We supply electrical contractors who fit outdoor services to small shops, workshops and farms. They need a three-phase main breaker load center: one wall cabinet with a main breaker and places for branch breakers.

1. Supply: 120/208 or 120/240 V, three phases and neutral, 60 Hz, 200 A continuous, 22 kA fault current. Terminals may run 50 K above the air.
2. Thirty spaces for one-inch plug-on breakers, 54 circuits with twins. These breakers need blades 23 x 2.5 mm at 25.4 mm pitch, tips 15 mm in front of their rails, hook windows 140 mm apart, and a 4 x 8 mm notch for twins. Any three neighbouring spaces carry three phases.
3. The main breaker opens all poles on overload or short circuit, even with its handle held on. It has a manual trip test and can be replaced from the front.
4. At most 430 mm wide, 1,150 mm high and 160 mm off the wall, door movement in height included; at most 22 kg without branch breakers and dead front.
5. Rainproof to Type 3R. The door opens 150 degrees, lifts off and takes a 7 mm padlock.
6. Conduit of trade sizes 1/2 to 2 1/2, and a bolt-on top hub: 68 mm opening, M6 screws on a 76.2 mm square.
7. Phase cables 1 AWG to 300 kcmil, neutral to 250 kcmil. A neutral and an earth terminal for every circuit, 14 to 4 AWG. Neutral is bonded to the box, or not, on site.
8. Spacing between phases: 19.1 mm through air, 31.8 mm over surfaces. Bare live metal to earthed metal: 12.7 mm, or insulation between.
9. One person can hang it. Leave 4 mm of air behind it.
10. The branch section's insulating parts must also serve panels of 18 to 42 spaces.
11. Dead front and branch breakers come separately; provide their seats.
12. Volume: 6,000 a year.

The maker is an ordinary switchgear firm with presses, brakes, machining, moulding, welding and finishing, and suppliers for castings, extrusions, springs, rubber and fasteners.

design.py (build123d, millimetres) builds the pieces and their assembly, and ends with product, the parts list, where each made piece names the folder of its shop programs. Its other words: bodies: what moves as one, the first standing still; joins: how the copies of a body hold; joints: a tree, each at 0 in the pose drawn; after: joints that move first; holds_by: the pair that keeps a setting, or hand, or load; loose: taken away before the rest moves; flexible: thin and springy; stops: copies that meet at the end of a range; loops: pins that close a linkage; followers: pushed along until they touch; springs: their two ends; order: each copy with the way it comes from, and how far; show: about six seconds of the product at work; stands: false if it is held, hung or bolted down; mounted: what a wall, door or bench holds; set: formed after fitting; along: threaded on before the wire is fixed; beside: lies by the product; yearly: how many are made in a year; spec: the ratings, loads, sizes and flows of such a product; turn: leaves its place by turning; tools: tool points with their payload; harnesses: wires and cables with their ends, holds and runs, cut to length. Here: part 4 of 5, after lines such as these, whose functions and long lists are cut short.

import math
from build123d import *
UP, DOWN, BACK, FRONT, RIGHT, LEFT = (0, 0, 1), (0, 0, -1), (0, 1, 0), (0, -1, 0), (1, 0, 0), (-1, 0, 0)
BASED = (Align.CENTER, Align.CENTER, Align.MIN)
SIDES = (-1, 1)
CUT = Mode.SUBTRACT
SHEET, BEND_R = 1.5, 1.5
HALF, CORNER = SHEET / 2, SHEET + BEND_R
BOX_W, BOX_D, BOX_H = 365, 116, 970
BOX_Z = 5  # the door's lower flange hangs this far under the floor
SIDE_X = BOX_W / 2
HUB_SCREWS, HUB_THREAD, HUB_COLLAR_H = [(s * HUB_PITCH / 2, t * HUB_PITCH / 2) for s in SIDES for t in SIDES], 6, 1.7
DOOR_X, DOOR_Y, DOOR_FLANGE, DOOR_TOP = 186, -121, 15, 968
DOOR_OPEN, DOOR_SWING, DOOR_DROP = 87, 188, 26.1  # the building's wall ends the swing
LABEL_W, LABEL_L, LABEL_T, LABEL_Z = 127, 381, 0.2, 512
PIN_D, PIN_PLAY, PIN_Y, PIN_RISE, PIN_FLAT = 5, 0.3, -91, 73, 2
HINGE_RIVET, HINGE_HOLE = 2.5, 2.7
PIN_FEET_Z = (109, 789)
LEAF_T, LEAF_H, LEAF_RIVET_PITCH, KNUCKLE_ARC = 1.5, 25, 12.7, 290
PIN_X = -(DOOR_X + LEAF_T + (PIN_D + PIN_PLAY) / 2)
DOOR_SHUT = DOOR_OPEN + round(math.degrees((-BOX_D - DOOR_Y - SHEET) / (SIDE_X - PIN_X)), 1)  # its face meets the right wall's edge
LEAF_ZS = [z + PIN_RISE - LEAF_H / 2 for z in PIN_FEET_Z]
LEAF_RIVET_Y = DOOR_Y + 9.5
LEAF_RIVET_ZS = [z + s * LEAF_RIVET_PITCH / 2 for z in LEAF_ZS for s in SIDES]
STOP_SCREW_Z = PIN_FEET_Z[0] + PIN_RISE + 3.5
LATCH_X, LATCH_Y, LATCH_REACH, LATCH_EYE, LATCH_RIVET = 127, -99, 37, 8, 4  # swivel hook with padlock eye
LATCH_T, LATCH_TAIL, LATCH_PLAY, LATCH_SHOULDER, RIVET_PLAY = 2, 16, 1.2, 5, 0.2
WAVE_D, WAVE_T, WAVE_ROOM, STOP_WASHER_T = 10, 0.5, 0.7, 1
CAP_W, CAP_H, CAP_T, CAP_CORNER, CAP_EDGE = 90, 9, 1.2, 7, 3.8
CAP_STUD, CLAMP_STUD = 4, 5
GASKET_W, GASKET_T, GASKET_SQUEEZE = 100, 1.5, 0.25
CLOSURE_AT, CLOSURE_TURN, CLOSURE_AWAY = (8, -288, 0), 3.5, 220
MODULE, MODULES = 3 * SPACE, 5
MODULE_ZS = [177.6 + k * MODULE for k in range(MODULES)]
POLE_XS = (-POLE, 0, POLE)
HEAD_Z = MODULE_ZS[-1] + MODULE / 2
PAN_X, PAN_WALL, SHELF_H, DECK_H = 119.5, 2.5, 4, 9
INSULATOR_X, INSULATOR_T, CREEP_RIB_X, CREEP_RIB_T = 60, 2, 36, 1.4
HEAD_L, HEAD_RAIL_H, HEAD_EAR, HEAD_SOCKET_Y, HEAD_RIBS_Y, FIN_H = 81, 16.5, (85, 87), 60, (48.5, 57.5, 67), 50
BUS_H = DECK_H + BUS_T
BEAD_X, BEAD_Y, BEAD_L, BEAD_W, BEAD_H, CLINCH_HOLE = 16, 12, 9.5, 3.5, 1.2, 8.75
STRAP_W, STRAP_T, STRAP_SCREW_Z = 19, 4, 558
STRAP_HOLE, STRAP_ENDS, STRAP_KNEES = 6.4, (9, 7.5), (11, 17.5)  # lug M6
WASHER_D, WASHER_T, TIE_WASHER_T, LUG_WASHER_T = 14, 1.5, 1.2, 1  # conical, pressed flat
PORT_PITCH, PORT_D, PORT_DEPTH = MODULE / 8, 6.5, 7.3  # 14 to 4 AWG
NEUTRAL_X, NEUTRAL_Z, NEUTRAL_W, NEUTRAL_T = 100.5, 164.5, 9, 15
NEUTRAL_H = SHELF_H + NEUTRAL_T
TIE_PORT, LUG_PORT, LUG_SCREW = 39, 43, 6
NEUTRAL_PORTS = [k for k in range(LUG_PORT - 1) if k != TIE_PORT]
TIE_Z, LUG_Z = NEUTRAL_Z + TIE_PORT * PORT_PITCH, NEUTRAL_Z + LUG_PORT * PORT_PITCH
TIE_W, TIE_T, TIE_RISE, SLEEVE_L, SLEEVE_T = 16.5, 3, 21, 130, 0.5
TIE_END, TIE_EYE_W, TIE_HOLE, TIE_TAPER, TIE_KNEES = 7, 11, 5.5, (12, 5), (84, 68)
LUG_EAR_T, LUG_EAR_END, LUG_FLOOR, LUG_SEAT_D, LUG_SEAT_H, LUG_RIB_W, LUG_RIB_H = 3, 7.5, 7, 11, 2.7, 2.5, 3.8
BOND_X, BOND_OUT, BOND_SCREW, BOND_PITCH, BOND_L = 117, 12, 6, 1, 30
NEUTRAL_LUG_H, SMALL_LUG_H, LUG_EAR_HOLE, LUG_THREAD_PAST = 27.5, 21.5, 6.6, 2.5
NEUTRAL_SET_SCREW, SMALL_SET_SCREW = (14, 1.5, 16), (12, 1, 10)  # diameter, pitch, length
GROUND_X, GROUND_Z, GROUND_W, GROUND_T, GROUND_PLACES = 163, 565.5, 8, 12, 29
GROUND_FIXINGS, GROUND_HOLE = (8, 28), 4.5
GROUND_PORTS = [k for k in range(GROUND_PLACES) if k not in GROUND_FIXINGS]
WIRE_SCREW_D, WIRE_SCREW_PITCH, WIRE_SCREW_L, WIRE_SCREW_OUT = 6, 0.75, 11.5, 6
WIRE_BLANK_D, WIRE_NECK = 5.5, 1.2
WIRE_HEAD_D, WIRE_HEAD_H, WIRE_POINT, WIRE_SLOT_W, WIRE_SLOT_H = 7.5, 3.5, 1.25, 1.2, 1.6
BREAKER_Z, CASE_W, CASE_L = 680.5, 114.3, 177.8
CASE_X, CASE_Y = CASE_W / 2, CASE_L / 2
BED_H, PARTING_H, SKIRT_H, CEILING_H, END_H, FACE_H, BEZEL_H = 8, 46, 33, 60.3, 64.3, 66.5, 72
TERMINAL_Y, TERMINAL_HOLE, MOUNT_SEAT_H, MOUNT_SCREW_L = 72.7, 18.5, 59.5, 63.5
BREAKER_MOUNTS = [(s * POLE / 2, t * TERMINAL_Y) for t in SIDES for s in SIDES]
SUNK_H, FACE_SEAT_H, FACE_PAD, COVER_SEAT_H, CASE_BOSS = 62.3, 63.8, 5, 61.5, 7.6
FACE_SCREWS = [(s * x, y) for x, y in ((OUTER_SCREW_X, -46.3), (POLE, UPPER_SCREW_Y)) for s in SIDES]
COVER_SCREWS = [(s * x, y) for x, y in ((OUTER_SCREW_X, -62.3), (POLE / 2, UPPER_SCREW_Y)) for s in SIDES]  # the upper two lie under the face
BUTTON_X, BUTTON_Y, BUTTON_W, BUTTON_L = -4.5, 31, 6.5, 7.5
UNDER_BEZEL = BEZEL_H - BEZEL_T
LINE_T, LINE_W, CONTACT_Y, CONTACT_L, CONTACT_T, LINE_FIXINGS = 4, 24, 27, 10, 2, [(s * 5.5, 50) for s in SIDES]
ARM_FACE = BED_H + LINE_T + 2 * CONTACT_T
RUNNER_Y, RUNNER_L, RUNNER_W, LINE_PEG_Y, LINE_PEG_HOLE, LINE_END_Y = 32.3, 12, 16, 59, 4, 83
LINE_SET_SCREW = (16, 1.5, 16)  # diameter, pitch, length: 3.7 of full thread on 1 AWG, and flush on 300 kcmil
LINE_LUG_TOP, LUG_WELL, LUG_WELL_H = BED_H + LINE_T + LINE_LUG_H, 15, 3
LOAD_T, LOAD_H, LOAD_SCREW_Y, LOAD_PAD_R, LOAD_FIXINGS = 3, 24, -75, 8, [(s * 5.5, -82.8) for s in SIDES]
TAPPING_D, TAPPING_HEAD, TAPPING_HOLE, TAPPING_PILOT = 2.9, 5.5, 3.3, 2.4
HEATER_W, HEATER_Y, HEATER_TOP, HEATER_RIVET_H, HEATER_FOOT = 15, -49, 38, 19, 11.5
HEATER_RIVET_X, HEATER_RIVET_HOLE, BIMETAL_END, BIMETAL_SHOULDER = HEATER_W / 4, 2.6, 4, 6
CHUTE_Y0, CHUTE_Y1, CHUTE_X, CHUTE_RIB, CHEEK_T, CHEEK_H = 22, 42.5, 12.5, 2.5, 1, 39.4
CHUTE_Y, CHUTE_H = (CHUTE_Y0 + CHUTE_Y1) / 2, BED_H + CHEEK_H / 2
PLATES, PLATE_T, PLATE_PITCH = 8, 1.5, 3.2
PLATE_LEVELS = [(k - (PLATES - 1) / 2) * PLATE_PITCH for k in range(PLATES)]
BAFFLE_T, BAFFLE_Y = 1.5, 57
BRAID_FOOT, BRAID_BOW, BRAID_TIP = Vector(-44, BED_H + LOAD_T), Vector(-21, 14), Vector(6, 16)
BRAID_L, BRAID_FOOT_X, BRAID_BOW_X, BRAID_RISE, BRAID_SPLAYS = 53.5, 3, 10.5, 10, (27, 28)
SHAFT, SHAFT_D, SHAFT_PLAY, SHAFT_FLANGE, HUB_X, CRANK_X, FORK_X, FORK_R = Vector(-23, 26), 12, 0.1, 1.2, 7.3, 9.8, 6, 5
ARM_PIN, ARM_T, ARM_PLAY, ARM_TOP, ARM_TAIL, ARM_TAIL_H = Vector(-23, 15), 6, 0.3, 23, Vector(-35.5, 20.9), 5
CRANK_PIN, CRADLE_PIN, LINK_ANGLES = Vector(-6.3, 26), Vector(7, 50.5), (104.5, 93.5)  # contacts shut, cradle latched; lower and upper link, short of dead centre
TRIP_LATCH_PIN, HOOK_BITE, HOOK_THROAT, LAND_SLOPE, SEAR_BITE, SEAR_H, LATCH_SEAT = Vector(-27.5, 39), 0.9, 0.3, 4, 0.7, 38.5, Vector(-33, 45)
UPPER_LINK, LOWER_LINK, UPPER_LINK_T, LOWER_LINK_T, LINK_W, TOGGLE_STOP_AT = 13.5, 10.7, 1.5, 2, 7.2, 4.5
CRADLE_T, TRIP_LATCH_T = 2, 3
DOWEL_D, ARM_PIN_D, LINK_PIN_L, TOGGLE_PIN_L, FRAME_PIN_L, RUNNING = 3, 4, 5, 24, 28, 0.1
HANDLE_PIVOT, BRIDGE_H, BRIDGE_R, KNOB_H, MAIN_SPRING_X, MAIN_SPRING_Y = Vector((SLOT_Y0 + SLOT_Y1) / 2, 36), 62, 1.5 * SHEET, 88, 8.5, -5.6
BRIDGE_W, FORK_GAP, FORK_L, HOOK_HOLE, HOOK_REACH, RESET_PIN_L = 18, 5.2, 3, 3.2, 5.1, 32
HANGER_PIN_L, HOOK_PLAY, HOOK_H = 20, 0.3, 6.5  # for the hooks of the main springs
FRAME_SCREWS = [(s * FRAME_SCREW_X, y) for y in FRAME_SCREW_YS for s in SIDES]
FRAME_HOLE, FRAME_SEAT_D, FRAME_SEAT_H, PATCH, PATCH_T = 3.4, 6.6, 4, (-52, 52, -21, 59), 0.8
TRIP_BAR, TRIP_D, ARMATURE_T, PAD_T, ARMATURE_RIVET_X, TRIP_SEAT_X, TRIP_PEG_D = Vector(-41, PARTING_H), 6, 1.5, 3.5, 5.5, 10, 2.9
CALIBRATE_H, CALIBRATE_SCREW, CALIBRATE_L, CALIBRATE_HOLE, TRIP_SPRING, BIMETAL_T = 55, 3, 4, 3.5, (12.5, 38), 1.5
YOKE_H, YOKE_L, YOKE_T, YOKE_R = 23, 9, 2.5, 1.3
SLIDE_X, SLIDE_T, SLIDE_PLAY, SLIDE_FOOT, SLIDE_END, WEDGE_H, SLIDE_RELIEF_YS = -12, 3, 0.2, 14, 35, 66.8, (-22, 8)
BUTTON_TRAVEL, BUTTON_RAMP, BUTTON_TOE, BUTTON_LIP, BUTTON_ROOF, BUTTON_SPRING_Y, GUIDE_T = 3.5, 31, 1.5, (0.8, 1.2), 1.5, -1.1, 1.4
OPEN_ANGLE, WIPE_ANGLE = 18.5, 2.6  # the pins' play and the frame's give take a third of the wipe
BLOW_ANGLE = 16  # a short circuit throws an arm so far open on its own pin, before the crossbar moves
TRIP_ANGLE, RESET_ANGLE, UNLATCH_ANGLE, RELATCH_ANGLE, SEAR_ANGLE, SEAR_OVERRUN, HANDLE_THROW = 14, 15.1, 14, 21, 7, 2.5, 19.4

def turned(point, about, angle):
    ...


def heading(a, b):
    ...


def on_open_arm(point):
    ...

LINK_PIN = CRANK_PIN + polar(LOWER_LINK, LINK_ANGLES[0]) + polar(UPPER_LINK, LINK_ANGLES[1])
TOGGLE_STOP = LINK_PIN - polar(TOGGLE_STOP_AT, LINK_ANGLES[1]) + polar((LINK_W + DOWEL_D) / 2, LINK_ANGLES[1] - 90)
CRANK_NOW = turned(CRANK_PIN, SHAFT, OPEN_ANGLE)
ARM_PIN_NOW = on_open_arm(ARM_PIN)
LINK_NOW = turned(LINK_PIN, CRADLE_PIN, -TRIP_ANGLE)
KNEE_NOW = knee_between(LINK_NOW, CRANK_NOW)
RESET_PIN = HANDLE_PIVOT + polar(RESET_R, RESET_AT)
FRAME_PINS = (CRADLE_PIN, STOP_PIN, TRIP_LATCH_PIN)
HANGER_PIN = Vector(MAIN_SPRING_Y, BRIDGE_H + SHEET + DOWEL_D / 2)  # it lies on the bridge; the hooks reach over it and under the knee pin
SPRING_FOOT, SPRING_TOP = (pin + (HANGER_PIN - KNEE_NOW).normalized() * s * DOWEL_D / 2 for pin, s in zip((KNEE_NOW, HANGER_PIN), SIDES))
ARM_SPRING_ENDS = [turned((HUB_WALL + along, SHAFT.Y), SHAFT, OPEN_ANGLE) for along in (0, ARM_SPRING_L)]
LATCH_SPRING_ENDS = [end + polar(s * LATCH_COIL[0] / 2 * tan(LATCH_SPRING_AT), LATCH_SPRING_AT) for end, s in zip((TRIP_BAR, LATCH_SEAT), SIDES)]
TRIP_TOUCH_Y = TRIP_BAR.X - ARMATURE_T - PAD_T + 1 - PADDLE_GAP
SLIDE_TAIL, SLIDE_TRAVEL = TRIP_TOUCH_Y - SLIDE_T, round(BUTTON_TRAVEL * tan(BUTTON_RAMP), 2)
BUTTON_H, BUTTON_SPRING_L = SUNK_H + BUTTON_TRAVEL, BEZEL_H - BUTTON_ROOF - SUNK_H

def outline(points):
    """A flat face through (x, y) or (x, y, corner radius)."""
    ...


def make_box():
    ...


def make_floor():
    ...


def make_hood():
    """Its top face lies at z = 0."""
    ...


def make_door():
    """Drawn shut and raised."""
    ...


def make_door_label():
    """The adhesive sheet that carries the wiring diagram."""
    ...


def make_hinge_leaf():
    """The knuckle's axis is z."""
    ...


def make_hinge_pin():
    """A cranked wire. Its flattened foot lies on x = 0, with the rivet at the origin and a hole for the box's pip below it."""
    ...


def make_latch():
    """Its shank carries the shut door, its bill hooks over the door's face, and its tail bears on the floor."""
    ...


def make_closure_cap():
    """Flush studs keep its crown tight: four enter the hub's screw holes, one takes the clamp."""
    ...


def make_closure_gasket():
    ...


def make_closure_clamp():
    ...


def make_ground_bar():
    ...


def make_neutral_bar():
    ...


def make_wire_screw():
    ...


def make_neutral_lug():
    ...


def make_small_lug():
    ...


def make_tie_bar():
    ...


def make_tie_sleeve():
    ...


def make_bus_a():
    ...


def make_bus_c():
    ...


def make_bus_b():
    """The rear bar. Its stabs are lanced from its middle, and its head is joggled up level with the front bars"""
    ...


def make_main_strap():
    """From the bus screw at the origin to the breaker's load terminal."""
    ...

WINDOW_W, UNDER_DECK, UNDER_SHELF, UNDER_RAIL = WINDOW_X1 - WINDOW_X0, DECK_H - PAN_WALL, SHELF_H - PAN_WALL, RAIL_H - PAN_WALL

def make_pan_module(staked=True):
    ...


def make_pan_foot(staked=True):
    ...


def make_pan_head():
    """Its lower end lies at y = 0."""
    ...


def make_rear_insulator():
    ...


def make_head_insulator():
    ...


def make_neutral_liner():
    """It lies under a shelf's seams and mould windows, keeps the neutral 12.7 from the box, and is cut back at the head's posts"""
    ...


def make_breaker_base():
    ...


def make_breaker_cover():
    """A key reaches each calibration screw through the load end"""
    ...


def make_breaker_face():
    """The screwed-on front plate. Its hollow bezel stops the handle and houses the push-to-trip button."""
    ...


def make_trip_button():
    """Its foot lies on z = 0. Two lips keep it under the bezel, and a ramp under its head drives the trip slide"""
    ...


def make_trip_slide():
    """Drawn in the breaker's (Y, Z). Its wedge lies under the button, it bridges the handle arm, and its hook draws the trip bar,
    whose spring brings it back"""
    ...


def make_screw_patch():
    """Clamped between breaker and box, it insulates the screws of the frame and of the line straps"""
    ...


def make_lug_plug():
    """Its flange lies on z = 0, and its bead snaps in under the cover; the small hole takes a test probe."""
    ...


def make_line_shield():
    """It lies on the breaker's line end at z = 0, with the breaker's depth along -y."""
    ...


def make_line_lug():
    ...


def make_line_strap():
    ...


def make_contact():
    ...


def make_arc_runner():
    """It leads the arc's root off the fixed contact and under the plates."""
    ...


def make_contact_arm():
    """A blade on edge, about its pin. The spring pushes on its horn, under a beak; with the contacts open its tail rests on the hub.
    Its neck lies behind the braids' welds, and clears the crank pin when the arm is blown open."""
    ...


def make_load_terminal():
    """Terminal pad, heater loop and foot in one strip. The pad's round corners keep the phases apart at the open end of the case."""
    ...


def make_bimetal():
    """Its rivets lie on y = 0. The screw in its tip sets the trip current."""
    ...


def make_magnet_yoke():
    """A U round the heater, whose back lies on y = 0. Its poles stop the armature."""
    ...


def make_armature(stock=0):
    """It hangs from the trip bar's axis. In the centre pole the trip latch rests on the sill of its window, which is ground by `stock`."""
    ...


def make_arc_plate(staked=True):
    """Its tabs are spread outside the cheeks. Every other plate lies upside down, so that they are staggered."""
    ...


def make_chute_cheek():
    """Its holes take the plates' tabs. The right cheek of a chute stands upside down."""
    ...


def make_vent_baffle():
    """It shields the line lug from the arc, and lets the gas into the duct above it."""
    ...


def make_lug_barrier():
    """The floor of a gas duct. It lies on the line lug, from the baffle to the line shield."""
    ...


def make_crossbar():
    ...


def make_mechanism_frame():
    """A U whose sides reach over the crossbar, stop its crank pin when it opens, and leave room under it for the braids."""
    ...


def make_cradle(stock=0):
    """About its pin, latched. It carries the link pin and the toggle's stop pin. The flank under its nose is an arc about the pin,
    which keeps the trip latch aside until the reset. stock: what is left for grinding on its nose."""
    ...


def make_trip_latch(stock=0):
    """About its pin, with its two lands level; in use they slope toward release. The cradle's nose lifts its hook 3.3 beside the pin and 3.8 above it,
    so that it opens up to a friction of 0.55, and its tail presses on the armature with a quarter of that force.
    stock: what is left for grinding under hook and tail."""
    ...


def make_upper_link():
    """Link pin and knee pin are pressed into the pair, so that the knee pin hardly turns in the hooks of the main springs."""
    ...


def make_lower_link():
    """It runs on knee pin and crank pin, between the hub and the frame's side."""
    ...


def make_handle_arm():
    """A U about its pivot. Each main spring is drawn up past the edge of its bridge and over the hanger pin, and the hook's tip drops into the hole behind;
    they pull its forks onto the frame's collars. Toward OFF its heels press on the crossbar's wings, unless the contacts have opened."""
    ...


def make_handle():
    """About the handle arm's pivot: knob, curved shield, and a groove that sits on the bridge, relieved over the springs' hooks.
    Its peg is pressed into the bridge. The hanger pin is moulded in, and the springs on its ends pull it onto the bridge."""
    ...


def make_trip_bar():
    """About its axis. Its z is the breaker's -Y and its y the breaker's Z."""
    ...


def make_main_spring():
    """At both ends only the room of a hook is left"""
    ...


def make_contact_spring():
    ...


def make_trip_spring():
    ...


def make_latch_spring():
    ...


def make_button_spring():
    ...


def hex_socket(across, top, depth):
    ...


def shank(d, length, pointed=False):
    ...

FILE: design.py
def make_pan_screw(d, length, head_d, head_h, pointed=False):
    with BuildPart() as screw:
        revolve(Plane.XZ * outline([*shank(d, length, pointed), (d / 2, 0), (head_d / 2, 0), (head_d / 2, head_h, 0.58 * head_h), (0, head_h)]), Axis.Z)
        with Locations((0, 0, head_h)):
            for angle in (0, 90):
                Box(0.5 * head_d, 0.12 * head_d, 1.2 * head_h, rotation=(0, 0, angle), mode=CUT)
    return screw.part


def make_socket_screw(d, length, head_d, head_h, key, edge):
    with BuildPart() as screw:
        revolve(Plane.XZ * outline([*shank(d, length), (d / 2, 0), (head_d / 2, 0), (head_d / 2, head_h, edge), (0, head_h)]), Axis.Z)
        hex_socket(key, head_h, 0.55 * head_h)
    return screw.part


def make_bonding_screw():
    """A slotted cheese head over a captive conical washer, which is pressed flat."""
    head, washer, top = 5, 5.5, LUG_WASHER_T + 3.9
    section = [*shank(BOND_SCREW, BOND_L - LUG_WASHER_T), (BOND_SCREW / 2, 0), (washer, 0), (washer, LUG_WASHER_T), (head, LUG_WASHER_T), (head, top, 0.8), (0, top)]
    with BuildPart() as screw:
        revolve(Plane.XZ * outline(section), Axis.Z)
        with Locations((0, 0, top)):
            Box(2 * head, 1.6, 3.2, mode=CUT)
    return screw.part


def make_countersunk_screw(d, length, head_d, key, pointed=False):
    with BuildPart() as screw:
        revolve(Plane.XZ * outline([*shank(d, length, pointed), (d / 2, (d - head_d) / 2), (head_d / 2, 0), (0, 0)]), Axis.Z)
        hex_socket(key, 0, 0.4 * d)
    return screw.part


def make_set_screw(d, length):
    with BuildPart() as screw:
        revolve(Plane.XZ * outline([(0, -length), (3 * d / 8, -length), (d / 2, d / 8 - length), (d / 2, 0), (0, 0)]), Axis.Z)
        hex_socket(d / 2, 0, 0.39 * length)
    return screw.part


def make_rivet(d, grip):
    with BuildPart() as rivet:
        with BuildSketch(Plane.XZ):
            with BuildLine():
                Polyline((0.875 * d, 0), (d / 2, 0), (d / 2, -grip), (0.875 * d, -grip))
                TangentArc((0, 0.6 * d), (0.875 * d, 0), tangent=(1, 0))
                TangentArc((0, -grip - 0.6 * d), (0.875 * d, -grip), tangent=(1, 0))
                Line((0, 0.6 * d), (0, -grip - 0.6 * d))
            make_face()
        revolve(axis=Axis.Z)
    return rivet.part


def make_shoulder_rivet():
    """Its shoulder lies on z = 0, and leaves the wave washer room to spring."""
    tenon, shoulder, head, under = LATCH_RIVET / 2, LATCH_SHOULDER / 2, WAVE_D / 2, -LATCH_T - WAVE_ROOM
    section = [(0, under - SHEET), (head, under - SHEET, 0.5), (head, under), (shoulder, under), (shoulder, 0), (tenon, 0),
               (tenon, SHEET), (1.5 * tenon, SHEET), (1.5 * tenon, SHEET + tenon, 1), (0, SHEET + tenon)]
    with BuildPart() as rivet:
        revolve(Plane.XZ * outline(section), Axis.Z)
    return rivet.part


def make_dowel(d, length):
    with BuildPart() as dowel:
        Cylinder(d / 2, length, align=BASED)
        chamfer(dowel.edges().filter_by(GeomType.CIRCLE), 0.1 * d)
    return dowel.part


def make_stud(d, length):
    with BuildPart() as stud:
        Cylinder(d / 2, length, align=BASED)
        fillet(stud.edges().sort_by(Axis.Z)[-1], 0.35 * d)
    return stud.part


def make_washer(bore, outer, t):
    with BuildPart() as washer:
        Cylinder(outer / 2, t, align=BASED)
        Cylinder(bore / 2, t, align=BASED, mode=CUT)
    return washer.part


def make_clinch_nut():
    with BuildPart() as nut:
        revolve(Plane.XZ * outline([(3, -0.9), (CLINCH_HOLE / 2, -0.9), (CLINCH_HOLE / 2, 0), (5.5, 0), (5.5, 4), (3, 4)]), Axis.Z)
    return nut.part


# ---------------------------------------------------------------- places
BOX = Location((0, 0, BOX_Z))
WALL = BOX * Location((0, -SHEET, 0), (90, 0, 0))
BREAKER = WALL * Location((0, BREAKER_Z, 0))
DOOR = BOX * Location((PIN_X, PIN_Y, 0), (0, 0, -DOOR_OPEN)) * Location((-PIN_X, -PIN_Y, 0))
CLOSURE = Location(CLOSURE_AT, (0, 0, CLOSURE_TURN))
TRIP = BREAKER * Location((0, TRIP_BAR.X, TRIP_BAR.Y), (90, 0, 0))
HANDLE = BREAKER * Location((0, HANDLE_PIVOT.X, HANDLE_PIVOT.Y))
OVER, OUT_LEFT, ON_EDGE = (180, 0, 0), (0, -90, 0), (90, 0, 0)


def across(x, point, angle=0):
    """A place in the breaker whose z runs across the poles."""
    return BREAKER * Plane.YZ.offset(x).location * Location(point, (0, 0, angle))


def toward(x, start, end):
    """A place in the breaker whose z runs from one point to another."""
    return BREAKER * Location((x, start.X, start.Y), (heading(start, end) - 90, 0, 0))


if __name__ == "__main__":
    hinge_leaf, hinge_pin, leaf_rivet, pin_rivet = make_hinge_leaf(), make_hinge_pin(), make_rivet(HINGE_RIVET, LEAF_T + SHEET), make_rivet(HINGE_RIVET, PIN_FLAT + SHEET)
    ground_bar, neutral_bar, wire_screw, stud = make_ground_bar(), make_neutral_bar(), make_wire_screw(), make_stud(CAP_STUD, 12)
    pan_module, rear_insulator, main_strap = make_pan_module(), make_rear_insulator(), make_main_strap()
    ground_screw, pan_screw, mount_screw = make_pan_screw(4, 16, 8, 3.1), make_pan_screw(5, 8, 9.5, 3.7), make_pan_screw(4, MOUNT_SCREW_L, 8, 3.1)
    strap_screw, terminal_screw = make_pan_screw(6, 12, 12, 4.6), make_socket_screw(6, 14, 10, 6, 5, 0.6)
    clinch_nut, lock_washer, tie_screw = make_clinch_nut(), make_washer(STRAP_HOLE, WASHER_D, WASHER_T), make_socket_screw(5, 12, 9.5, 2.75, 3, 2.3)
    lug_screw, lug_barrier = make_socket_screw(LUG_SCREW, 12, 10.5, 3.3, 4, 2.8), make_lug_barrier()
    tie_washer, lug_washer = make_washer(5.3, TIE_EYE_W, TIE_WASHER_T), make_washer(STRAP_HOLE, 10, LUG_WASHER_T)
    cover_screw, frame_screw = make_pan_screw(TAPPING_D, 25, TAPPING_HEAD, 2.4, True), make_pan_screw(3, 6, 5.6, 2.4)
    tapping_screw, sunk_screw = make_pan_screw(TAPPING_D, 9.5, TAPPING_HEAD, 2.4, True), make_countersunk_screw(TAPPING_D, 9.5, TAPPING_HEAD, 1.5, True)
    line_lug, line_strap, contact, contact_arm = make_line_lug(), make_line_strap(), make_contact(), make_contact_arm()
    load_terminal, bimetal, magnet_yoke, armature = make_load_terminal(), make_bimetal(), make_magnet_yoke(), make_armature()
    arc_plate, chute_cheek, vent_baffle, lug_plug = make_arc_plate(), make_chute_cheek(), make_vent_baffle(), make_lug_plug()
    upper_link, lower_link, main_spring, contact_spring = make_upper_link(), make_lower_link(), make_main_spring(), make_contact_spring()
    line_set_screw, calibration_screw = make_set_screw(*LINE_SET_SCREW[::2]), make_set_screw(CALIBRATE_SCREW, CALIBRATE_L)
    arm_pin, frame_pin = make_dowel(ARM_PIN_D, 2 * FORK_X), make_dowel(DOWEL_D, FRAME_PIN_L)
    cradle_spacer, latch_spacer = make_washer(3.1, 4, (TOGGLE_PIN_L - CRADLE_T) / 2), make_washer(3.2, 6, (TOGGLE_PIN_L - TRIP_LATCH_T) / 2)
    bimetal_rivet, armature_rivet = make_rivet(2.5, BIMETAL_T + LOAD_T), make_rivet(2, ARMATURE_T + PAD_T)
    arc_runner, neutral_liner = make_arc_runner(), make_neutral_liner()
    link_pin = make_dowel(DOWEL_D, LINK_PIN_L)
    arm_angle, moving_tip = OPEN_ANGLE - WIPE_ANGLE, on_open_arm((CONTACT_Y, ARM_FACE))

    assembly = Compound(children=[
        BOX * make_box(),  # Box-1
        BOX * make_floor(),  # Floor-1
        BOX * Location((0, 0, BOX_H)) * make_hood(),  # Hood-1
        *[BOX * Location((-SIDE_X, PIN_Y, z)) * hinge_pin for z in PIN_FEET_Z],  # Hinge pin
        *[BOX * Location((-SIDE_X - PIN_FLAT, PIN_Y, z), OUT_LEFT) * pin_rivet for z in PIN_FEET_Z],  # Pin rivet
        BOX * Location((-SIDE_X, PIN_Y, STOP_SCREW_Z), OUT_LEFT) * make_washer(4.3, 9, STOP_WASHER_T),  # Stop washer-1
        BOX * Location((-SIDE_X - STOP_WASHER_T, PIN_Y, STOP_SCREW_Z), OUT_LEFT) * make_socket_screw(4, 5, 7, 4, 3, 0.4),  # Door stop screw-1
        DOOR * make_door(),  # Door-1
        DOOR * Location((0, DOOR_Y + SHEET + LABEL_T, LABEL_Z), ON_EDGE) * make_door_label(),  # Door label-1
        *[DOOR * Location((PIN_X, PIN_Y, z)) * hinge_leaf for z in LEAF_ZS],  # Hinge leaf
        *[DOOR * Location((-DOOR_X - LEAF_T, LEAF_RIVET_Y, z), OUT_LEFT) * leaf_rivet for z in LEAF_RIVET_ZS],  # Leaf rivet
        BOX * Location((LATCH_X, LATCH_Y, -LATCH_T), (0, 0, 180)) * make_latch(),  # Latch-1
        BOX * Location((LATCH_X, LATCH_Y, -LATCH_T - WAVE_T)) * make_washer(5.3, WAVE_D, WAVE_T),  # Latch washer-1
        BOX * Location((LATCH_X, LATCH_Y, 0)) * make_shoulder_rivet(),  # Latch rivet-1
        CLOSURE * make_closure_cap(),  # Closure cap-1
        *[CLOSURE * Location((x, y, 0)) * stud for x, y in HUB_SCREWS],  # Closure stud
        CLOSURE * Location((0, 0, CAP_H)) * make_closure_gasket(),  # Closure gasket-1
        CLOSURE * Location((0, 0, CAP_H + GASKET_T - GASKET_SQUEEZE)) * make_closure_clamp(),  # Closure clamp-1
        CLOSURE * make_stud(CLAMP_STUD, 25),  # Clamp stud-1
        *[WALL * Location((s * GROUND_X, GROUND_Z, 0)) * ground_bar for s in SIDES],  # Ground bar
        *[WALL * Location((s * GROUND_X, GROUND_Z + k * PORT_PITCH, GROUND_T)) * ground_screw for s in SIDES for k in GROUND_FIXINGS],  # Ground bar screw
        *[WALL * Location((s * GROUND_X, GROUND_Z + k * PORT_PITCH, GROUND_T + WIRE_SCREW_OUT)) * wire_screw for s in SIDES for k in GROUND_PORTS],  # Wire screw
        WALL * Location((0, MODULE_ZS[0], 0)) * make_pan_foot(),  # Pan foot-1
        *[WALL * Location((0, z, 0)) * pan_module for z in MODULE_ZS[1:]],  # Pan module
        WALL * Location((0, HEAD_Z, 0)) * make_pan_head(),  # Pan head-1
        *[WALL * Location((s * HEAD_EAR[0], HEAD_Z + HEAD_EAR[1], SHELF_H)) * pan_screw for s in SIDES],  # Pan screw
        *[WALL * Location((0, z, 0)) * rear_insulator for z in MODULE_ZS],  # Rear insulator
        WALL * Location((0, HEAD_Z, 0)) * make_head_insulator(),  # Head insulator-1
        *[WALL * place * neutral_liner for place in (Location((0, 0, UNDER_SHELF), (0, 180, 0)), Location())],  # Neutral liner
        WALL * Location((0, 0, DECK_H)) * make_bus_a(),  # Bus A-1
        WALL * Location((0, 0, INSULATOR_T)) * make_bus_b(),  # Bus B-1
        WALL * Location((0, 0, DECK_H)) * make_bus_c(),  # Bus C-1
        *[WALL * Location((x, STRAP_SCREW_Z, DECK_H), OVER) * clinch_nut for x in POLE_XS],  # Clinch nut
        *[WALL * Location((x, STRAP_SCREW_Z, BUS_H)) * main_strap for x in POLE_XS],  # Main strap
        *[WALL * Location((x, STRAP_SCREW_Z, BUS_H + STRAP_T)) * lock_washer for x in POLE_XS],  # Lock washer

        *[WALL * Location((x, STRAP_SCREW_Z, BUS_H + STRAP_T + WASHER_T)) * strap_screw for x in POLE_XS],  # Strap screw
        *[WALL * Location((s * NEUTRAL_X, NEUTRAL_Z, SHELF_H)) * neutral_bar for s in SIDES],  # Neutral bar
        *[WALL * Location((s * NEUTRAL_X, NEUTRAL_Z + k * PORT_PITCH, NEUTRAL_H + WIRE_SCREW_OUT)) * wire_screw for s in SIDES for k in NEUTRAL_PORTS],  # Wire screw
        WALL * Location((0, TIE_Z, NEUTRAL_H)) * make_tie_bar(),  # Tie bar-1
        WALL * Location((0, TIE_Z, NEUTRAL_H + TIE_RISE)) * make_tie_sleeve(),  # Tie sleeve-1
        *[WALL * Location((s * NEUTRAL_X, TIE_Z, NEUTRAL_H + TIE_T)) * tie_washer for s in SIDES],  # Tie washer
        *[WALL * Location((s * NEUTRAL_X, TIE_Z, NEUTRAL_H + TIE_T + TIE_WASHER_T)) * tie_screw for s in SIDES],  # Tie screw
        WALL * Location((NEUTRAL_X, LUG_Z, NEUTRAL_H)) * make_neutral_lug(),  # Neutral lug-1
        WALL * Location((-NEUTRAL_X, LUG_Z, NEUTRAL_H), (0, 0, 180)) * make_small_lug(),  # Small lug-1
        *[WALL * Location((s * NEUTRAL_X, LUG_Z, NEUTRAL_H + LUG_SEAT_H)) * lug_washer for s in SIDES],  # Lug washer
        *[WALL * Location((s * NEUTRAL_X, LUG_Z, NEUTRAL_H + LUG_SEAT_H + LUG_WASHER_T)) * lug_screw for s in SIDES],  # Lug screw
        WALL * Location((NEUTRAL_X, LUG_Z, NEUTRAL_H + NEUTRAL_LUG_H)) * make_set_screw(*NEUTRAL_SET_SCREW[::2]),  # Neutral set screw-1
        WALL * Location((-NEUTRAL_X, LUG_Z, NEUTRAL_H + SMALL_LUG_H + 1)) * make_set_screw(*SMALL_SET_SCREW[::2]),  # Small set screw-1
        WALL * Location((BOND_X, LUG_Z, NEUTRAL_H + LUG_EAR_T + BOND_OUT)) * make_bonding_screw(),  # Bonding screw-1
        BREAKER * make_breaker_base(),  # Breaker base-1
        BREAKER * make_breaker_cover(),  # Breaker cover-1
        *[BREAKER * Location((x, y, COVER_SEAT_H)) * cover_screw for x, y in COVER_SCREWS],  # Cover screw
        *[BREAKER * Location((x, y, MOUNT_SEAT_H)) * mount_screw for x, y in BREAKER_MOUNTS],  # Breaker screw
        BREAKER * make_breaker_face(),  # Breaker face-1
        *[BREAKER * Location((x, y, FACE_SEAT_H)) * tapping_screw for x, y in FACE_SCREWS],  # Tapping screw
        BREAKER * Location((BUTTON_X, BUTTON_Y, BUTTON_H)) * make_trip_button(),  # Trip button-1
        BREAKER * Location((BUTTON_X, BUTTON_Y + BUTTON_SPRING_Y, SUNK_H)) * make_button_spring(),  # Button spring-1
        across(SLIDE_X, (0, 0, 0)) * make_trip_slide(),  # Trip slide-1
        BREAKER * Location((0, CASE_Y, 0), (-90, 0, 0)) * make_line_shield(),  # Line shield-1
        *[BREAKER * Location((x, TERMINAL_Y, END_H)) * lug_plug for x in POLE_XS],  # Lug plug
        *[BREAKER * Location((x, 0, BED_H)) * line_strap for x in POLE_XS],  # Line strap
        *[BREAKER * Location((x, TERMINAL_Y, BED_H + LINE_T)) * line_lug for x in POLE_XS],  # Line lug
        *[BREAKER * Location((x, TERMINAL_Y, BED_H), OVER) * lock_washer for x in POLE_XS],  # Lock washer
        *[BREAKER * Location((x, TERMINAL_Y, BED_H - WASHER_T), OVER) * lug_screw for x in POLE_XS],  # Lug screw
        *[BREAKER * Location((x, TERMINAL_Y, LINE_LUG_TOP - 1)) * line_set_screw for x in POLE_XS],  # Line set screw
        *[BREAKER * Location((x, 0, LINE_LUG_TOP)) * lug_barrier for x in POLE_XS],  # Lug barrier
        *[BREAKER * Location((x + dx, y, BED_H + LINE_T)) * tapping_screw for x in POLE_XS for dx, y in LINE_FIXINGS],  # Tapping screw
        *[BREAKER * Location((x, RUNNER_Y, BED_H + LINE_T)) * arc_runner for x in POLE_XS],  # Arc runner
        *[BREAKER * Location((x, CONTACT_Y, BED_H + LINE_T)) * contact for x in POLE_XS],  # Contact
        *[BREAKER * Location((x, moving_tip.X, moving_tip.Y), (180 + arm_angle, 0, 0)) * contact for x in POLE_XS],  # Contact
        *[across(x, ARM_PIN_NOW, arm_angle) * contact_arm for x in POLE_XS],  # Contact arm
        *[across(x - FORK_X, ARM_PIN_NOW) * arm_pin for x in POLE_XS],  # Arm pin
        *[toward(x, *ARM_SPRING_ENDS) * contact_spring for x in POLE_XS],  # Contact spring
        *[BREAKER * Location((x, 0, 0)) * load_terminal for x in POLE_XS],  # Load terminal
        *[BREAKER * Location((x + dx, y, LOAD_H)) * sunk_screw for x in POLE_XS for dx, y in LOAD_FIXINGS],  # Load terminal screw
        *[BREAKER * Location((x, LOAD_SCREW_Y, LOAD_H - LOAD_T), OVER) * clinch_nut for x in POLE_XS],  # Clinch nut
        *[BREAKER * Location((x, LOAD_SCREW_Y, LOAD_H + STRAP_T)) * lock_washer for x in POLE_XS],  # Lock washer
        *[BREAKER * Location((x, LOAD_SCREW_Y, LOAD_H + STRAP_T + WASHER_T)) * terminal_screw for x in POLE_XS],  # Terminal screw
        *[BREAKER * Location((x, HEATER_Y + BIMETAL_T, HEATER_RIVET_H), ON_EDGE) * bimetal for x in POLE_XS],  # Bimetal
        *[BREAKER * Location((x + s * HEATER_RIVET_X, HEATER_Y - LOAD_T, HEATER_RIVET_H), ON_EDGE) * bimetal_rivet for x in POLE_XS for s in SIDES],  # Bimetal rivet
        *[BREAKER * Location((x, TRIP_TOUCH_Y - CALIBRATE_L, CALIBRATE_H), ON_EDGE) * calibration_screw for x in POLE_XS],  # Calibration screw
        *[BREAKER * Location((x, HEATER_Y - LOAD_T, YOKE_H)) * magnet_yoke for x in POLE_XS],  # Magnet yoke
        *[BREAKER * Location((x, 0, CHUTE_H + level), (0, k % 2 * 180, 0)) * arc_plate for x in POLE_XS for k, level in enumerate(PLATE_LEVELS)],  # Arc plate
        *[across(x + s * (CHUTE_X + CHEEK_T), (0, CHUTE_H, 0)) * Rot(90 + 90 * s, 0, 0) * chute_cheek for x in POLE_XS for s in SIDES],  # Chute cheek
        *[BREAKER * Location((x, BAFFLE_Y + BAFFLE_T, BED_H + LINE_T), ON_EDGE) * vent_baffle for x in POLE_XS],  # Vent baffle
        BREAKER * Location((0, SHAFT.X, SHAFT.Y), (OPEN_ANGLE, 0, 0)) * make_crossbar(),  # Crossbar-1
        BREAKER * make_mechanism_frame(),  # Mechanism frame-1
        *[BREAKER * Location((x, y, FRAME_SEAT_H), OVER) * frame_screw for x, y in FRAME_SCREWS],  # Frame screw
        BREAKER * make_screw_patch(),  # Screw patch-1
        *[across(-FRAME_PIN_L / 2, point) * frame_pin for point in FRAME_PINS],  # Frame pin
        *[across(x, CRADLE_PIN) * cradle_spacer for x in (-TOGGLE_PIN_L / 2 - RUNNING, CRADLE_T / 2 + RUNNING)],  # Cradle spacer
        *[across(x, TRIP_LATCH_PIN) * latch_spacer for x in (-TOGGLE_PIN_L / 2 - RUNNING, TRIP_LATCH_T / 2 + RUNNING)],  # Latch spacer
        across(0, CRADLE_PIN, -TRIP_ANGLE) * make_cradle(),  # Cradle-1
        across(0, TRIP_LATCH_PIN, UNLATCH_ANGLE + LAND_SLOPE) * make_trip_latch(),  # Trip latch-1
        *[across(-LINK_PIN_L / 2, turned(pin, CRADLE_PIN, -TRIP_ANGLE)) * link_pin for pin in (LINK_PIN, TOGGLE_STOP)],  # Link pin
        *[across(s * (CRADLE_T + UPPER_LINK_T + 0.2) / 2, LINK_NOW, heading(LINK_NOW, KNEE_NOW)) * upper_link for s in SIDES],  # Upper link
        *[across(s * (CRANK_X + 0.2 + LOWER_LINK_T / 2), KNEE_NOW, heading(KNEE_NOW, CRANK_NOW)) * lower_link for s in SIDES],  # Lower link
        across(-TOGGLE_PIN_L / 2, KNEE_NOW) * make_dowel(DOWEL_D, TOGGLE_PIN_L),  # Toggle pin-1
        across(-FRAME_PIN_L / 2, CRANK_NOW) * make_dowel(DOWEL_D, FRAME_PIN_L),  # Crank pin-1
        HANDLE * make_handle_arm(),  # Handle arm-1
        HANDLE * make_handle(),  # Handle-1
        across(-RESET_PIN_L / 2, RESET_PIN) * make_dowel(DOWEL_D, RESET_PIN_L),  # Reset pin-1
        across(-HANGER_PIN_L / 2, HANGER_PIN) * make_dowel(DOWEL_D, HANGER_PIN_L),  # Hanger pin-1
        *[toward(s * MAIN_SPRING_X, SPRING_FOOT, SPRING_TOP) * Rot(0, 0, 90) * main_spring for s in SIDES],  # Main spring
        TRIP * make_trip_bar(),  # Trip bar-1
        *[TRIP * Location((x, 0, 0)) * armature for x in POLE_XS],  # Armature
        *[TRIP * Location((x + s * ARMATURE_RIVET_X, 0, ARMATURE_T + PAD_T)) * armature_rivet for x in POLE_XS for s in SIDES],  # Armature rivet
        TRIP * Location((TRIP_SPRING[0], TRIP_SPRING[1] - TRIP_BAR.Y, ARMATURE_T + PAD_T)) * make_trip_spring(),  # Trip spring-1
        toward(0, *LATCH_SPRING_ENDS) * make_latch_spring(),  # Latch spring-1
    ])


# ---------------------------------------------------------------- product
def made(name, material, finish, **more):
    return {name: {"folder": name.lower().replace(" ", "_"), "material": material, "finish": finish, **more}}


def copies(name, count, first=1):
    return [f"{name}-{first + k}" for k in range(count)]


def in_breaker(x, point):
    return list((BREAKER * Location((x, *tuple(point)[:2]))).position)


def hinge(name, on, point, x=0, axis=RIGHT, **more):
    return {"name": name, "type": "hinge", "on": on, "moves": name, "at": in_breaker(x, point), "axis": axis, **more}


def slide(name, point, x, axis, travel):
    return {**hinge(name, "frame", point, x, axis), "type": "slide", "range": [0, travel], "after": {"trip bar": -SEAR_OVERRUN}}


def put(names, way, travel):
    return {"put": [names] if isinstance(names, str) else names, "from": way, "travel": travel}


def first(name):
    return {"put": [name]}


def braid(pole, x, side):
    """Welded on the heater's foot, it bows round the crossbar's fork to a weld on one side of the contact arm."""
    def weld(piece, dx, point, splay, rise):
        way = Vector(UP).rotate(Axis.Y, side * splay).rotate(Axis.X, rise)
        return {"on": f"{piece}-{pole}", "by": "weld", "at": in_breaker(x + side * dx, point), "out": list(way)}

    return {"name": f"Braid {pole} {'right' if side > 0 else 'left'}", "after": f"@contact arm {pole}",
            "ends": {"heater": weld("Load terminal", BRAID_FOOT_X, BRAID_FOOT, BRAID_SPLAYS[0], BRAID_RISE),
                     "arm": weld("Contact arm", ARM_T / 2, on_open_arm(BRAID_TIP), 180 - BRAID_SPLAYS[1], OPEN_ANGLE - WIPE_ANGLE)},
            "runs": [["heater", BRAID_L, in_breaker(x + side * BRAID_BOW_X, BRAID_BOW), "arm"]],
            "wires": [[f"L{pole}", "heater.1", "arm.1", BRAID_WIRE, AMPS / len(SIDES)]]}


def port_threads(ports, top):
    return [{"male": False, "d": WIRE_SCREW_D, "pitch": WIRE_SCREW_PITCH, "from": [0, k * PORT_PITCH, top], "to": [0, k * PORT_PITCH, top - PORT_DEPTH]} for k in ports]


GREY, BLUE_GREY, ZINC, TIN, BLACK, FIBRE = "#b4b9b6 paint", "#5f6d7c plastic", "zinc steel", "tin", "black plastic", "#8a4a38 plastic"
GALVANISED, STEEL, BOLT_STEEL, COPPER, BAR = "galvanised steel DX51D", "steel DC01", "bolt steel 23MnB4", "copper ETP", "aluminium 6061-T6"
STRONG_STEEL, CASE_STEEL = "structural steel S355", "case-hardening steel 16MnCr5"
PAN_PLASTIC = "PBT-GF30 V0"
POLES, AMPS = (1, 2, 3), 200
BRAID_WIRE = "25 mm2 braid"  # bare, of 0.05 strands: a covered wire is too stiff for the toggle
GROUND_SCREWS, NEUTRAL_SCREWS = 2 * len(GROUND_PORTS), 2 * len(NEUTRAL_PORTS)
UNDER_ARMS = list(Vector(BACK).rotate(Axis.X, OPEN_ANGLE))
CLOSURE_COPIES = ["Closure cap-1", "Closure gasket-1", "Closure clamp-1", "Clamp stud-1", *copies("Closure stud", 4)]

# It lacks the dead front, which must be fitted before the panel is energised
product = {
    "name": "Three-phase 200 A outdoor main breaker load center",
    "yearly": 6000,
    "pieces": {
        **made("Box", GALVANISED, GREY), **made("Floor", GALVANISED, GREY), **made("Hood", GALVANISED, GREY), **made("Door", GALVANISED, GREY),
        **made("Door label", "polyester film", "white plastic"),
        **made("Hinge leaf", STRONG_STEEL, ZINC), **made("Hinge pin", BOLT_STEEL, ZINC), **made("Latch", "alloy steel 42CrMo4", ZINC),
        **made("Closure cap", STEEL, GREY), **made("Closure clamp", GALVANISED, GREY), **made("Closure gasket", "rubber EPDM", "black rubber"),
        **made("Ground bar", BAR, TIN, threads=port_threads(GROUND_PORTS, GROUND_T)),
        **made("Neutral bar", "aluminium 6101-T6", TIN, threads=port_threads(NEUTRAL_PORTS, NEUTRAL_T)),
        **made("Wire screw", BOLT_STEEL, ZINC,
               threads=[{"male": True, "d": WIRE_SCREW_D, "pitch": WIRE_SCREW_PITCH, "from": [0, 0, -WIRE_NECK], "to": [0, 0, WIRE_POINT - WIRE_SCREW_L]}]),
        **made("Neutral lug", BAR, TIN), **made("Small lug", BAR, TIN), **made("Tie bar", COPPER, TIN),
        **made("Pan foot", PAN_PLASTIC, BLACK, set=True), **made("Pan module", PAN_PLASTIC, BLACK, set=True), **made("Pan head", PAN_PLASTIC, BLACK),
        **made("Rear insulator", PAN_PLASTIC, BLACK), **made("Head insulator", PAN_PLASTIC, BLACK), **made("Neutral liner", "PC V0", BLACK),
        **made("Bus A", COPPER, TIN), **made("Bus B", COPPER, TIN), **made("Bus C", COPPER, TIN), **made("Main strap", COPPER, "copper"),
        **made("Breaker base", "BMC", BLACK), **made("Breaker cover", "BMC", BLUE_GREY), **made("Crossbar", "BMC", BLACK), **made("Trip bar", "BMC", BLACK),
        **made("Breaker face", "PC V0", BLUE_GREY), **made("Handle", "BMC", BLACK),
        **made("Trip button", "PBT-GF30 V0", BLACK), **made("Trip slide", "PA6-GF30 V0", BLACK),
        **made("Line shield", "rubber CR", BLACK), **made("Lug plug", "rubber CR", BLACK),  # self-extinguishing
        **made("Line lug", BAR, TIN), **made("Line strap", COPPER, TIN),
        **made("Contact", "silver contact AgNi", "silver"),
        **made("Contact arm", COPPER, "copper"),
        **made("Load terminal", "brass C260", "brass"),  # its loop is the bimetal's heater: 0.11 milliohm, 8 W at 135% of the rating
        **made("Bimetal", "bimetal strip steel", "steel"),  # high-deflection grade TB20110
        **made("Magnet yoke", STEEL, "nickel"), **made("Armature", STEEL, ZINC), **made("Arc plate", STEEL, ZINC), **made("Arc runner", STEEL, "nickel"),
        **made("Chute cheek", "vulcanised fibre", FIBRE), **made("Vent baffle", "vulcanised fibre", FIBRE), **made("Lug barrier", "vulcanised fibre", FIBRE),
        **made("Screw patch", "PC V0", BLACK),
        **made("Mechanism frame", "stainless steel 304", "steel"),  # non-magnetic, so that its pins close no iron ring round the centre pole
        **made("Cradle", CASE_STEEL, ZINC), **made("Trip latch", CASE_STEEL, ZINC), **made("Handle arm", CASE_STEEL, ZINC),
        **made("Upper link", STRONG_STEEL, ZINC), **made("Lower link", CASE_STEEL, ZINC),
        **made("Main spring", "spring steel", "steel"), **made("Contact spring", "spring steel", "steel"),
        **made("Trip spring", "spring steel", "steel"), **made("Latch spring", "spring steel", "steel"), **made("Button spring", "spring steel", "steel"),
        "Tie sleeve": {"bought": "heat-shrink sleeve 19 mm, 600 V", "material": "rubber", "finish": "#3c3c3e plastic", "grams": 3, "flexible": True},
        "Lock washer": {"bought": "conical spring lock washer M6, DIN 6796, 6.4 x 14 x 1.5", "material": ZINC, "finish": ZINC, "grams": 1.4},
        "Load terminal screw": {"bought": "countersunk tapping screw 2.9 x 9.5", "material": ZINC, "finish": ZINC, "grams": 0.5,
                                "threads": [{"male": True, "d": TAPPING_D, "pitch": -1.3, "from": [0, 0, -1.3], "to": [0, 0, -9.5]}]},
        "Cradle spacer": {"bought": "brass spacer sleeve 3.1 x 4 x 11, plain", "material": "brass", "finish": "brass", "grams": 0.5},
        "Latch spacer": {"bought": "aluminium round spacer M3 x 10.5, plain, outside 6", "material": "aluminium", "finish": "aluminium", "grams": 0.6},
        **{name: {"bought": "hardened dowel pin 3 x 28, m6, ISO 8734", "material": "steel", "finish": "steel", "grams": 1.6} for name in ("Frame pin", "Crank pin")},
        "Reset pin": {"bought": "grooved pin 3 x 32, quarter-length taper grooves", "material": "steel", "finish": "steel", "grams": 1.8},
        "Toggle pin": {"bought": "hardened dowel pin 3 x 24, m6, ISO 8734", "material": "steel", "finish": "steel", "grams": 1.3},
        "Bonding screw": {"bought": "thread-forming slotted screw 6 x 30 with captive conical washer, green", "material": "steel", "finish": "#2f9e6e paint", "grams": 8,
                          "threads": [{"male": True, "d": BOND_SCREW, "pitch": -BOND_PITCH, "from": [0, 0, 0], "to": [0, 0, LUG_WASHER_T - BOND_L]}]},
        "Tie washer": {"bought": "conical spring lock washer M5, DIN 6796, 5.3 x 11 x 1.2", "material": ZINC, "finish": "blackened steel", "grams": 0.7},
        "Lug washer": {"bought": "ribbed conical spring lock washer M6, heavy, 6.4 x 10 x 1", "material": ZINC, "finish": ZINC, "grams": 0.4},
        "Tie screw": {"bought": "ISO7380 M5x12", "finish": "blackened steel"},
        "Cover screw": {"bought": "TAPPING 2.9x25", "finish": "blackened steel"},
        "Tapping screw": {"bought": "TAPPING 2.9x9.5", "finish": "blackened steel"},
        "Breaker screw": {"bought": "long pan head machine screw, 4 x 63.5", "material": ZINC, "finish": ZINC, "grams": 6,
                          "threads": [{"male": True, "d": 4, "pitch": 0.7, "from": [0, 0, 20 - MOUNT_SCREW_L], "to": [0, 0, -MOUNT_SCREW_L]}]},
        **{name: {"bought": f"fine-thread socket set screw, {d} x {pitch}, {length} long", "material": ZINC, "finish": ZINC, "grams": grams,
                  "threads": [{"male": True, "d": d, "pitch": pitch, "from": [0, 0, 0], "to": [0, 0, -length]}]}
           for name, (d, pitch, length), grams in (("Line set screw", LINE_SET_SCREW, 19), ("Neutral set screw", NEUTRAL_SET_SCREW, 15), ("Small set screw", SMALL_SET_SCREW, 7))},
        "Door stop screw": {"bought": "ISO4762 M4x5", "finish": ZINC},
        "Stop washer": {"bought": "conical spring lock washer M4, DIN 6796, 4.3 x 9 x 1", "material": ZINC, "finish": ZINC, "grams": 0.4},
        "Latch washer": {"bought": "DIN137 M5", "finish": ZINC},
        "Latch rivet": {"bought": "solid shoulder rivet, shank 4, shoulder 5 x 2.7, flat head 10", "material": ZINC, "finish": ZINC, "grams": 1.9, "set": True},
        **{name: {"bought": size} for name, size in {
            "Pin rivet": "RIVET 2.5x3.5", "Leaf rivet": "RIVET 2.5x3",
            "Closure stud": "STUD M4x12", "Clamp stud": "STUD M5x25", "Ground bar screw": "ISO7045 M4x16", "Pan screw": "ISO7045 M5x8",
            "Clinch nut": "CLINCH M6", "Strap screw": "ISO7045 M6x12", "Terminal screw": "ISO4762 M6x14", "Lug screw": "ISO7380 M6x12",
            "Arm pin": "ISO2338 4x12", "Link pin": "ISO2338 3x5", "Hanger pin": "ISO2338 3x20",
            "Frame screw": "ISO7045 M3x6", "Calibration screw": "ISO4026 M3x4", "Bimetal rivet": "RIVET 2.5x4.5", "Armature rivet": "RIVET 2x5",
        }.items()},
    },
    "bodies": {
        "frame": ["Box-1"],
        "door": ["Door-1", "Door label-1", *copies("Hinge leaf", 2), *copies("Leaf rivet", 4)],
        "latch": ["Latch-1"],
        "closure": CLOSURE_COPIES,
        "bonding screw": ["Bonding screw-1"],
        "handle": ["Handle arm-1", "Handle-1", "Reset pin-1", "Hanger pin-1"],
        "cradle": ["Cradle-1", "Link pin-2"],
        "trip latch": ["Trip latch-1"],
        "trip button": ["Trip button-1"],
        "trip slide": ["Trip slide-1"],
        "upper links": [*copies("Upper link", 2), "Link pin-1", "Toggle pin-1"],
        "lower links": copies("Lower link", 2),
        "crossbar": ["Crossbar-1", "Crank pin-1"],
        **{f"arm {k}": [f"Contact arm-{k}", f"Contact-{k + 3}", f"Arm pin-{k}"] for k in POLES},
        "trip bar": ["Trip bar-1", *copies("Armature", 3), *copies("Armature rivet", 6)],
    },
    "joins": [
        ["Floor-1", "Box-1", "weld"], ["Hood-1", "Box-1", "weld"],  # spot welds
        ["Door label-1", "Door-1", "glue"],
        *[[stud, "Closure cap-1", "press"] for stud in ("Clamp stud-1", *copies("Closure stud", 4))],
        *[[upper, lower, "snap"] for lower, upper in zip(["Pan foot-1", *copies("Pan module", 4)], [*copies("Pan module", 4), "Pan head-1"])],
        *[[plate, pan, "snap"] for plate, pan in zip(copies("Rear insulator", MODULES), ["Pan foot-1", *copies("Pan module", 4)])],
        ["Head insulator-1", "Pan head-1", "snap"],
        *[[liner, pan, "glue"] for liner in copies("Neutral liner", 2) for pan in ("Pan foot-1", *copies("Pan module", 4), "Pan head-1")],  # transfer tape
        *[[pan, bar, "stake"] for bar in ("Bus A-1", "Bus C-1") for pan in ("Pan foot-1", *copies("Pan module", 4))],
        *[[nut, bar, "press"] for nut, bar in zip(copies("Clinch nut", 6), ["Bus A-1", "Bus B-1", "Bus C-1", *copies("Load terminal", 3)])],
        ["Tie sleeve-1", "Tie bar-1", "crimp"],  # shrunk on by heat
        ["Line shield-1", "Breaker cover-1", "press"], ["Screw patch-1", "Breaker base-1", "glue"],
        *[[plug, "Breaker cover-1", "snap"] for plug in copies("Lug plug", 3)],
        *[join for k in POLES for join in (
            # These four are silver brazed by resistance heating
            [f"Contact-{k}", f"Line strap-{k}", "solder"], [f"Contact-{k + 3}", f"Contact arm-{k}", "solder"],
            [f"Magnet yoke-{k}", f"Load terminal-{k}", "solder"], [f"Arc runner-{k}", f"Line strap-{k}", "solder"],
            [f"Calibration screw-{k}", f"Bimetal-{k}", "glue"],  # sealed after calibration
            [f"Arm pin-{k}", f"Contact arm-{k}", "press"])],
        *[[plate, cheek, "stake"] for k in POLES for plate in copies("Arc plate", PLATES, PLATES * (k - 1) + 1) for cheek in copies("Chute cheek", 2, 2 * k - 1)],
        *[[pin, "Mechanism frame-1", "press"] for pin in copies("Frame pin", 3)],
        *[[screw, "Mechanism frame-1", "glue"] for screw in copies("Frame screw", 4)],  # thread locker
        ["Crossbar-1", "Crank pin-1", "overmould"], ["Handle-1", "Hanger pin-1", "overmould"],
        ["Link pin-2", "Cradle-1", "press"], *[[pin, link, "press"] for pin in ("Link pin-1", "Toggle pin-1") for link in copies("Upper link", 2)],
        ["Reset pin-1", "Handle arm-1", "press"], ["Handle-1", "Handle arm-1", "press"],
    ],
    "joints": [
        {"name": "door", "type": "turn-slide", "on": "frame", "moves": "door", "at": [PIN_X, PIN_Y, BOX_Z + LEAF_ZS[0]], "axis": UP,
         "range": {"turn": [DOOR_OPEN - DOOR_SWING, DOOR_SHUT], "slide": [-DOOR_DROP, 0]}, "after": {"door.slide": -DOOR_DROP}, "holds_by": "posed"},
        {"name": "latch", "type": "hinge", "on": "frame", "moves": "latch", "at": [LATCH_X, LATCH_Y, BOX_Z - HALF], "axis": UP,
         "holds_by": ["Latch washer-1", "Latch-1"]},
        {"name": "closure", "type": "slide", "on": "frame", "moves": "closure", "at": CLOSURE_AT, "axis": RIGHT, "range": [0, CLOSURE_AWAY], "loose": True},
        {"name": "bonding screw", "type": "screw", "on": "frame", "moves": "bonding screw", "at": [BOND_X, -SHEET - NEUTRAL_H, BOX_Z + LUG_Z], "axis": BACK,
         "pitch": BOND_PITCH, "range": [0, BOND_OUT / BOND_PITCH * 360]},  # for a subpanel it also screws right out
        hinge("handle", "frame", HANDLE_PIVOT, axis=LEFT, range=[-HANDLE_THROW, HANDLE_THROW], after={"cradle": RESET_ANGLE}),
        hinge("cradle", "frame", CRADLE_PIN, range=[0, RESET_ANGLE]),
        hinge("upper links", "cradle", LINK_NOW),
        hinge("lower links", "upper links", KNEE_NOW),
        hinge("crossbar", "frame", SHAFT, axis=LEFT, range=[0, OPEN_ANGLE], after={"cradle": TRIP_ANGLE}),
        *[hinge(f"arm {k}", "crossbar", ARM_PIN_NOW, x, range=[0, WIPE_ANGLE + BLOW_ANGLE]) for k, x in zip(POLES, POLE_XS)],
        hinge("trip latch", "frame", TRIP_LATCH_PIN, axis=LEFT, range=[0, RELATCH_ANGLE], after={"cradle": RESET_ANGLE}),
        hinge("trip bar", "frame", TRIP_BAR, range=[-SEAR_OVERRUN, SEAR_ANGLE], after={"cradle": RESET_ANGLE, "trip latch": RELATCH_ANGLE}),
        slide("trip button", (BUTTON_Y, UNDER_BEZEL), BUTTON_X, BACK, BUTTON_TRAVEL),
        slide("trip slide", (SLIDE_FOOT, END_H), SLIDE_X + SLIDE_T / 2, UP, SLIDE_TRAVEL),
    ],
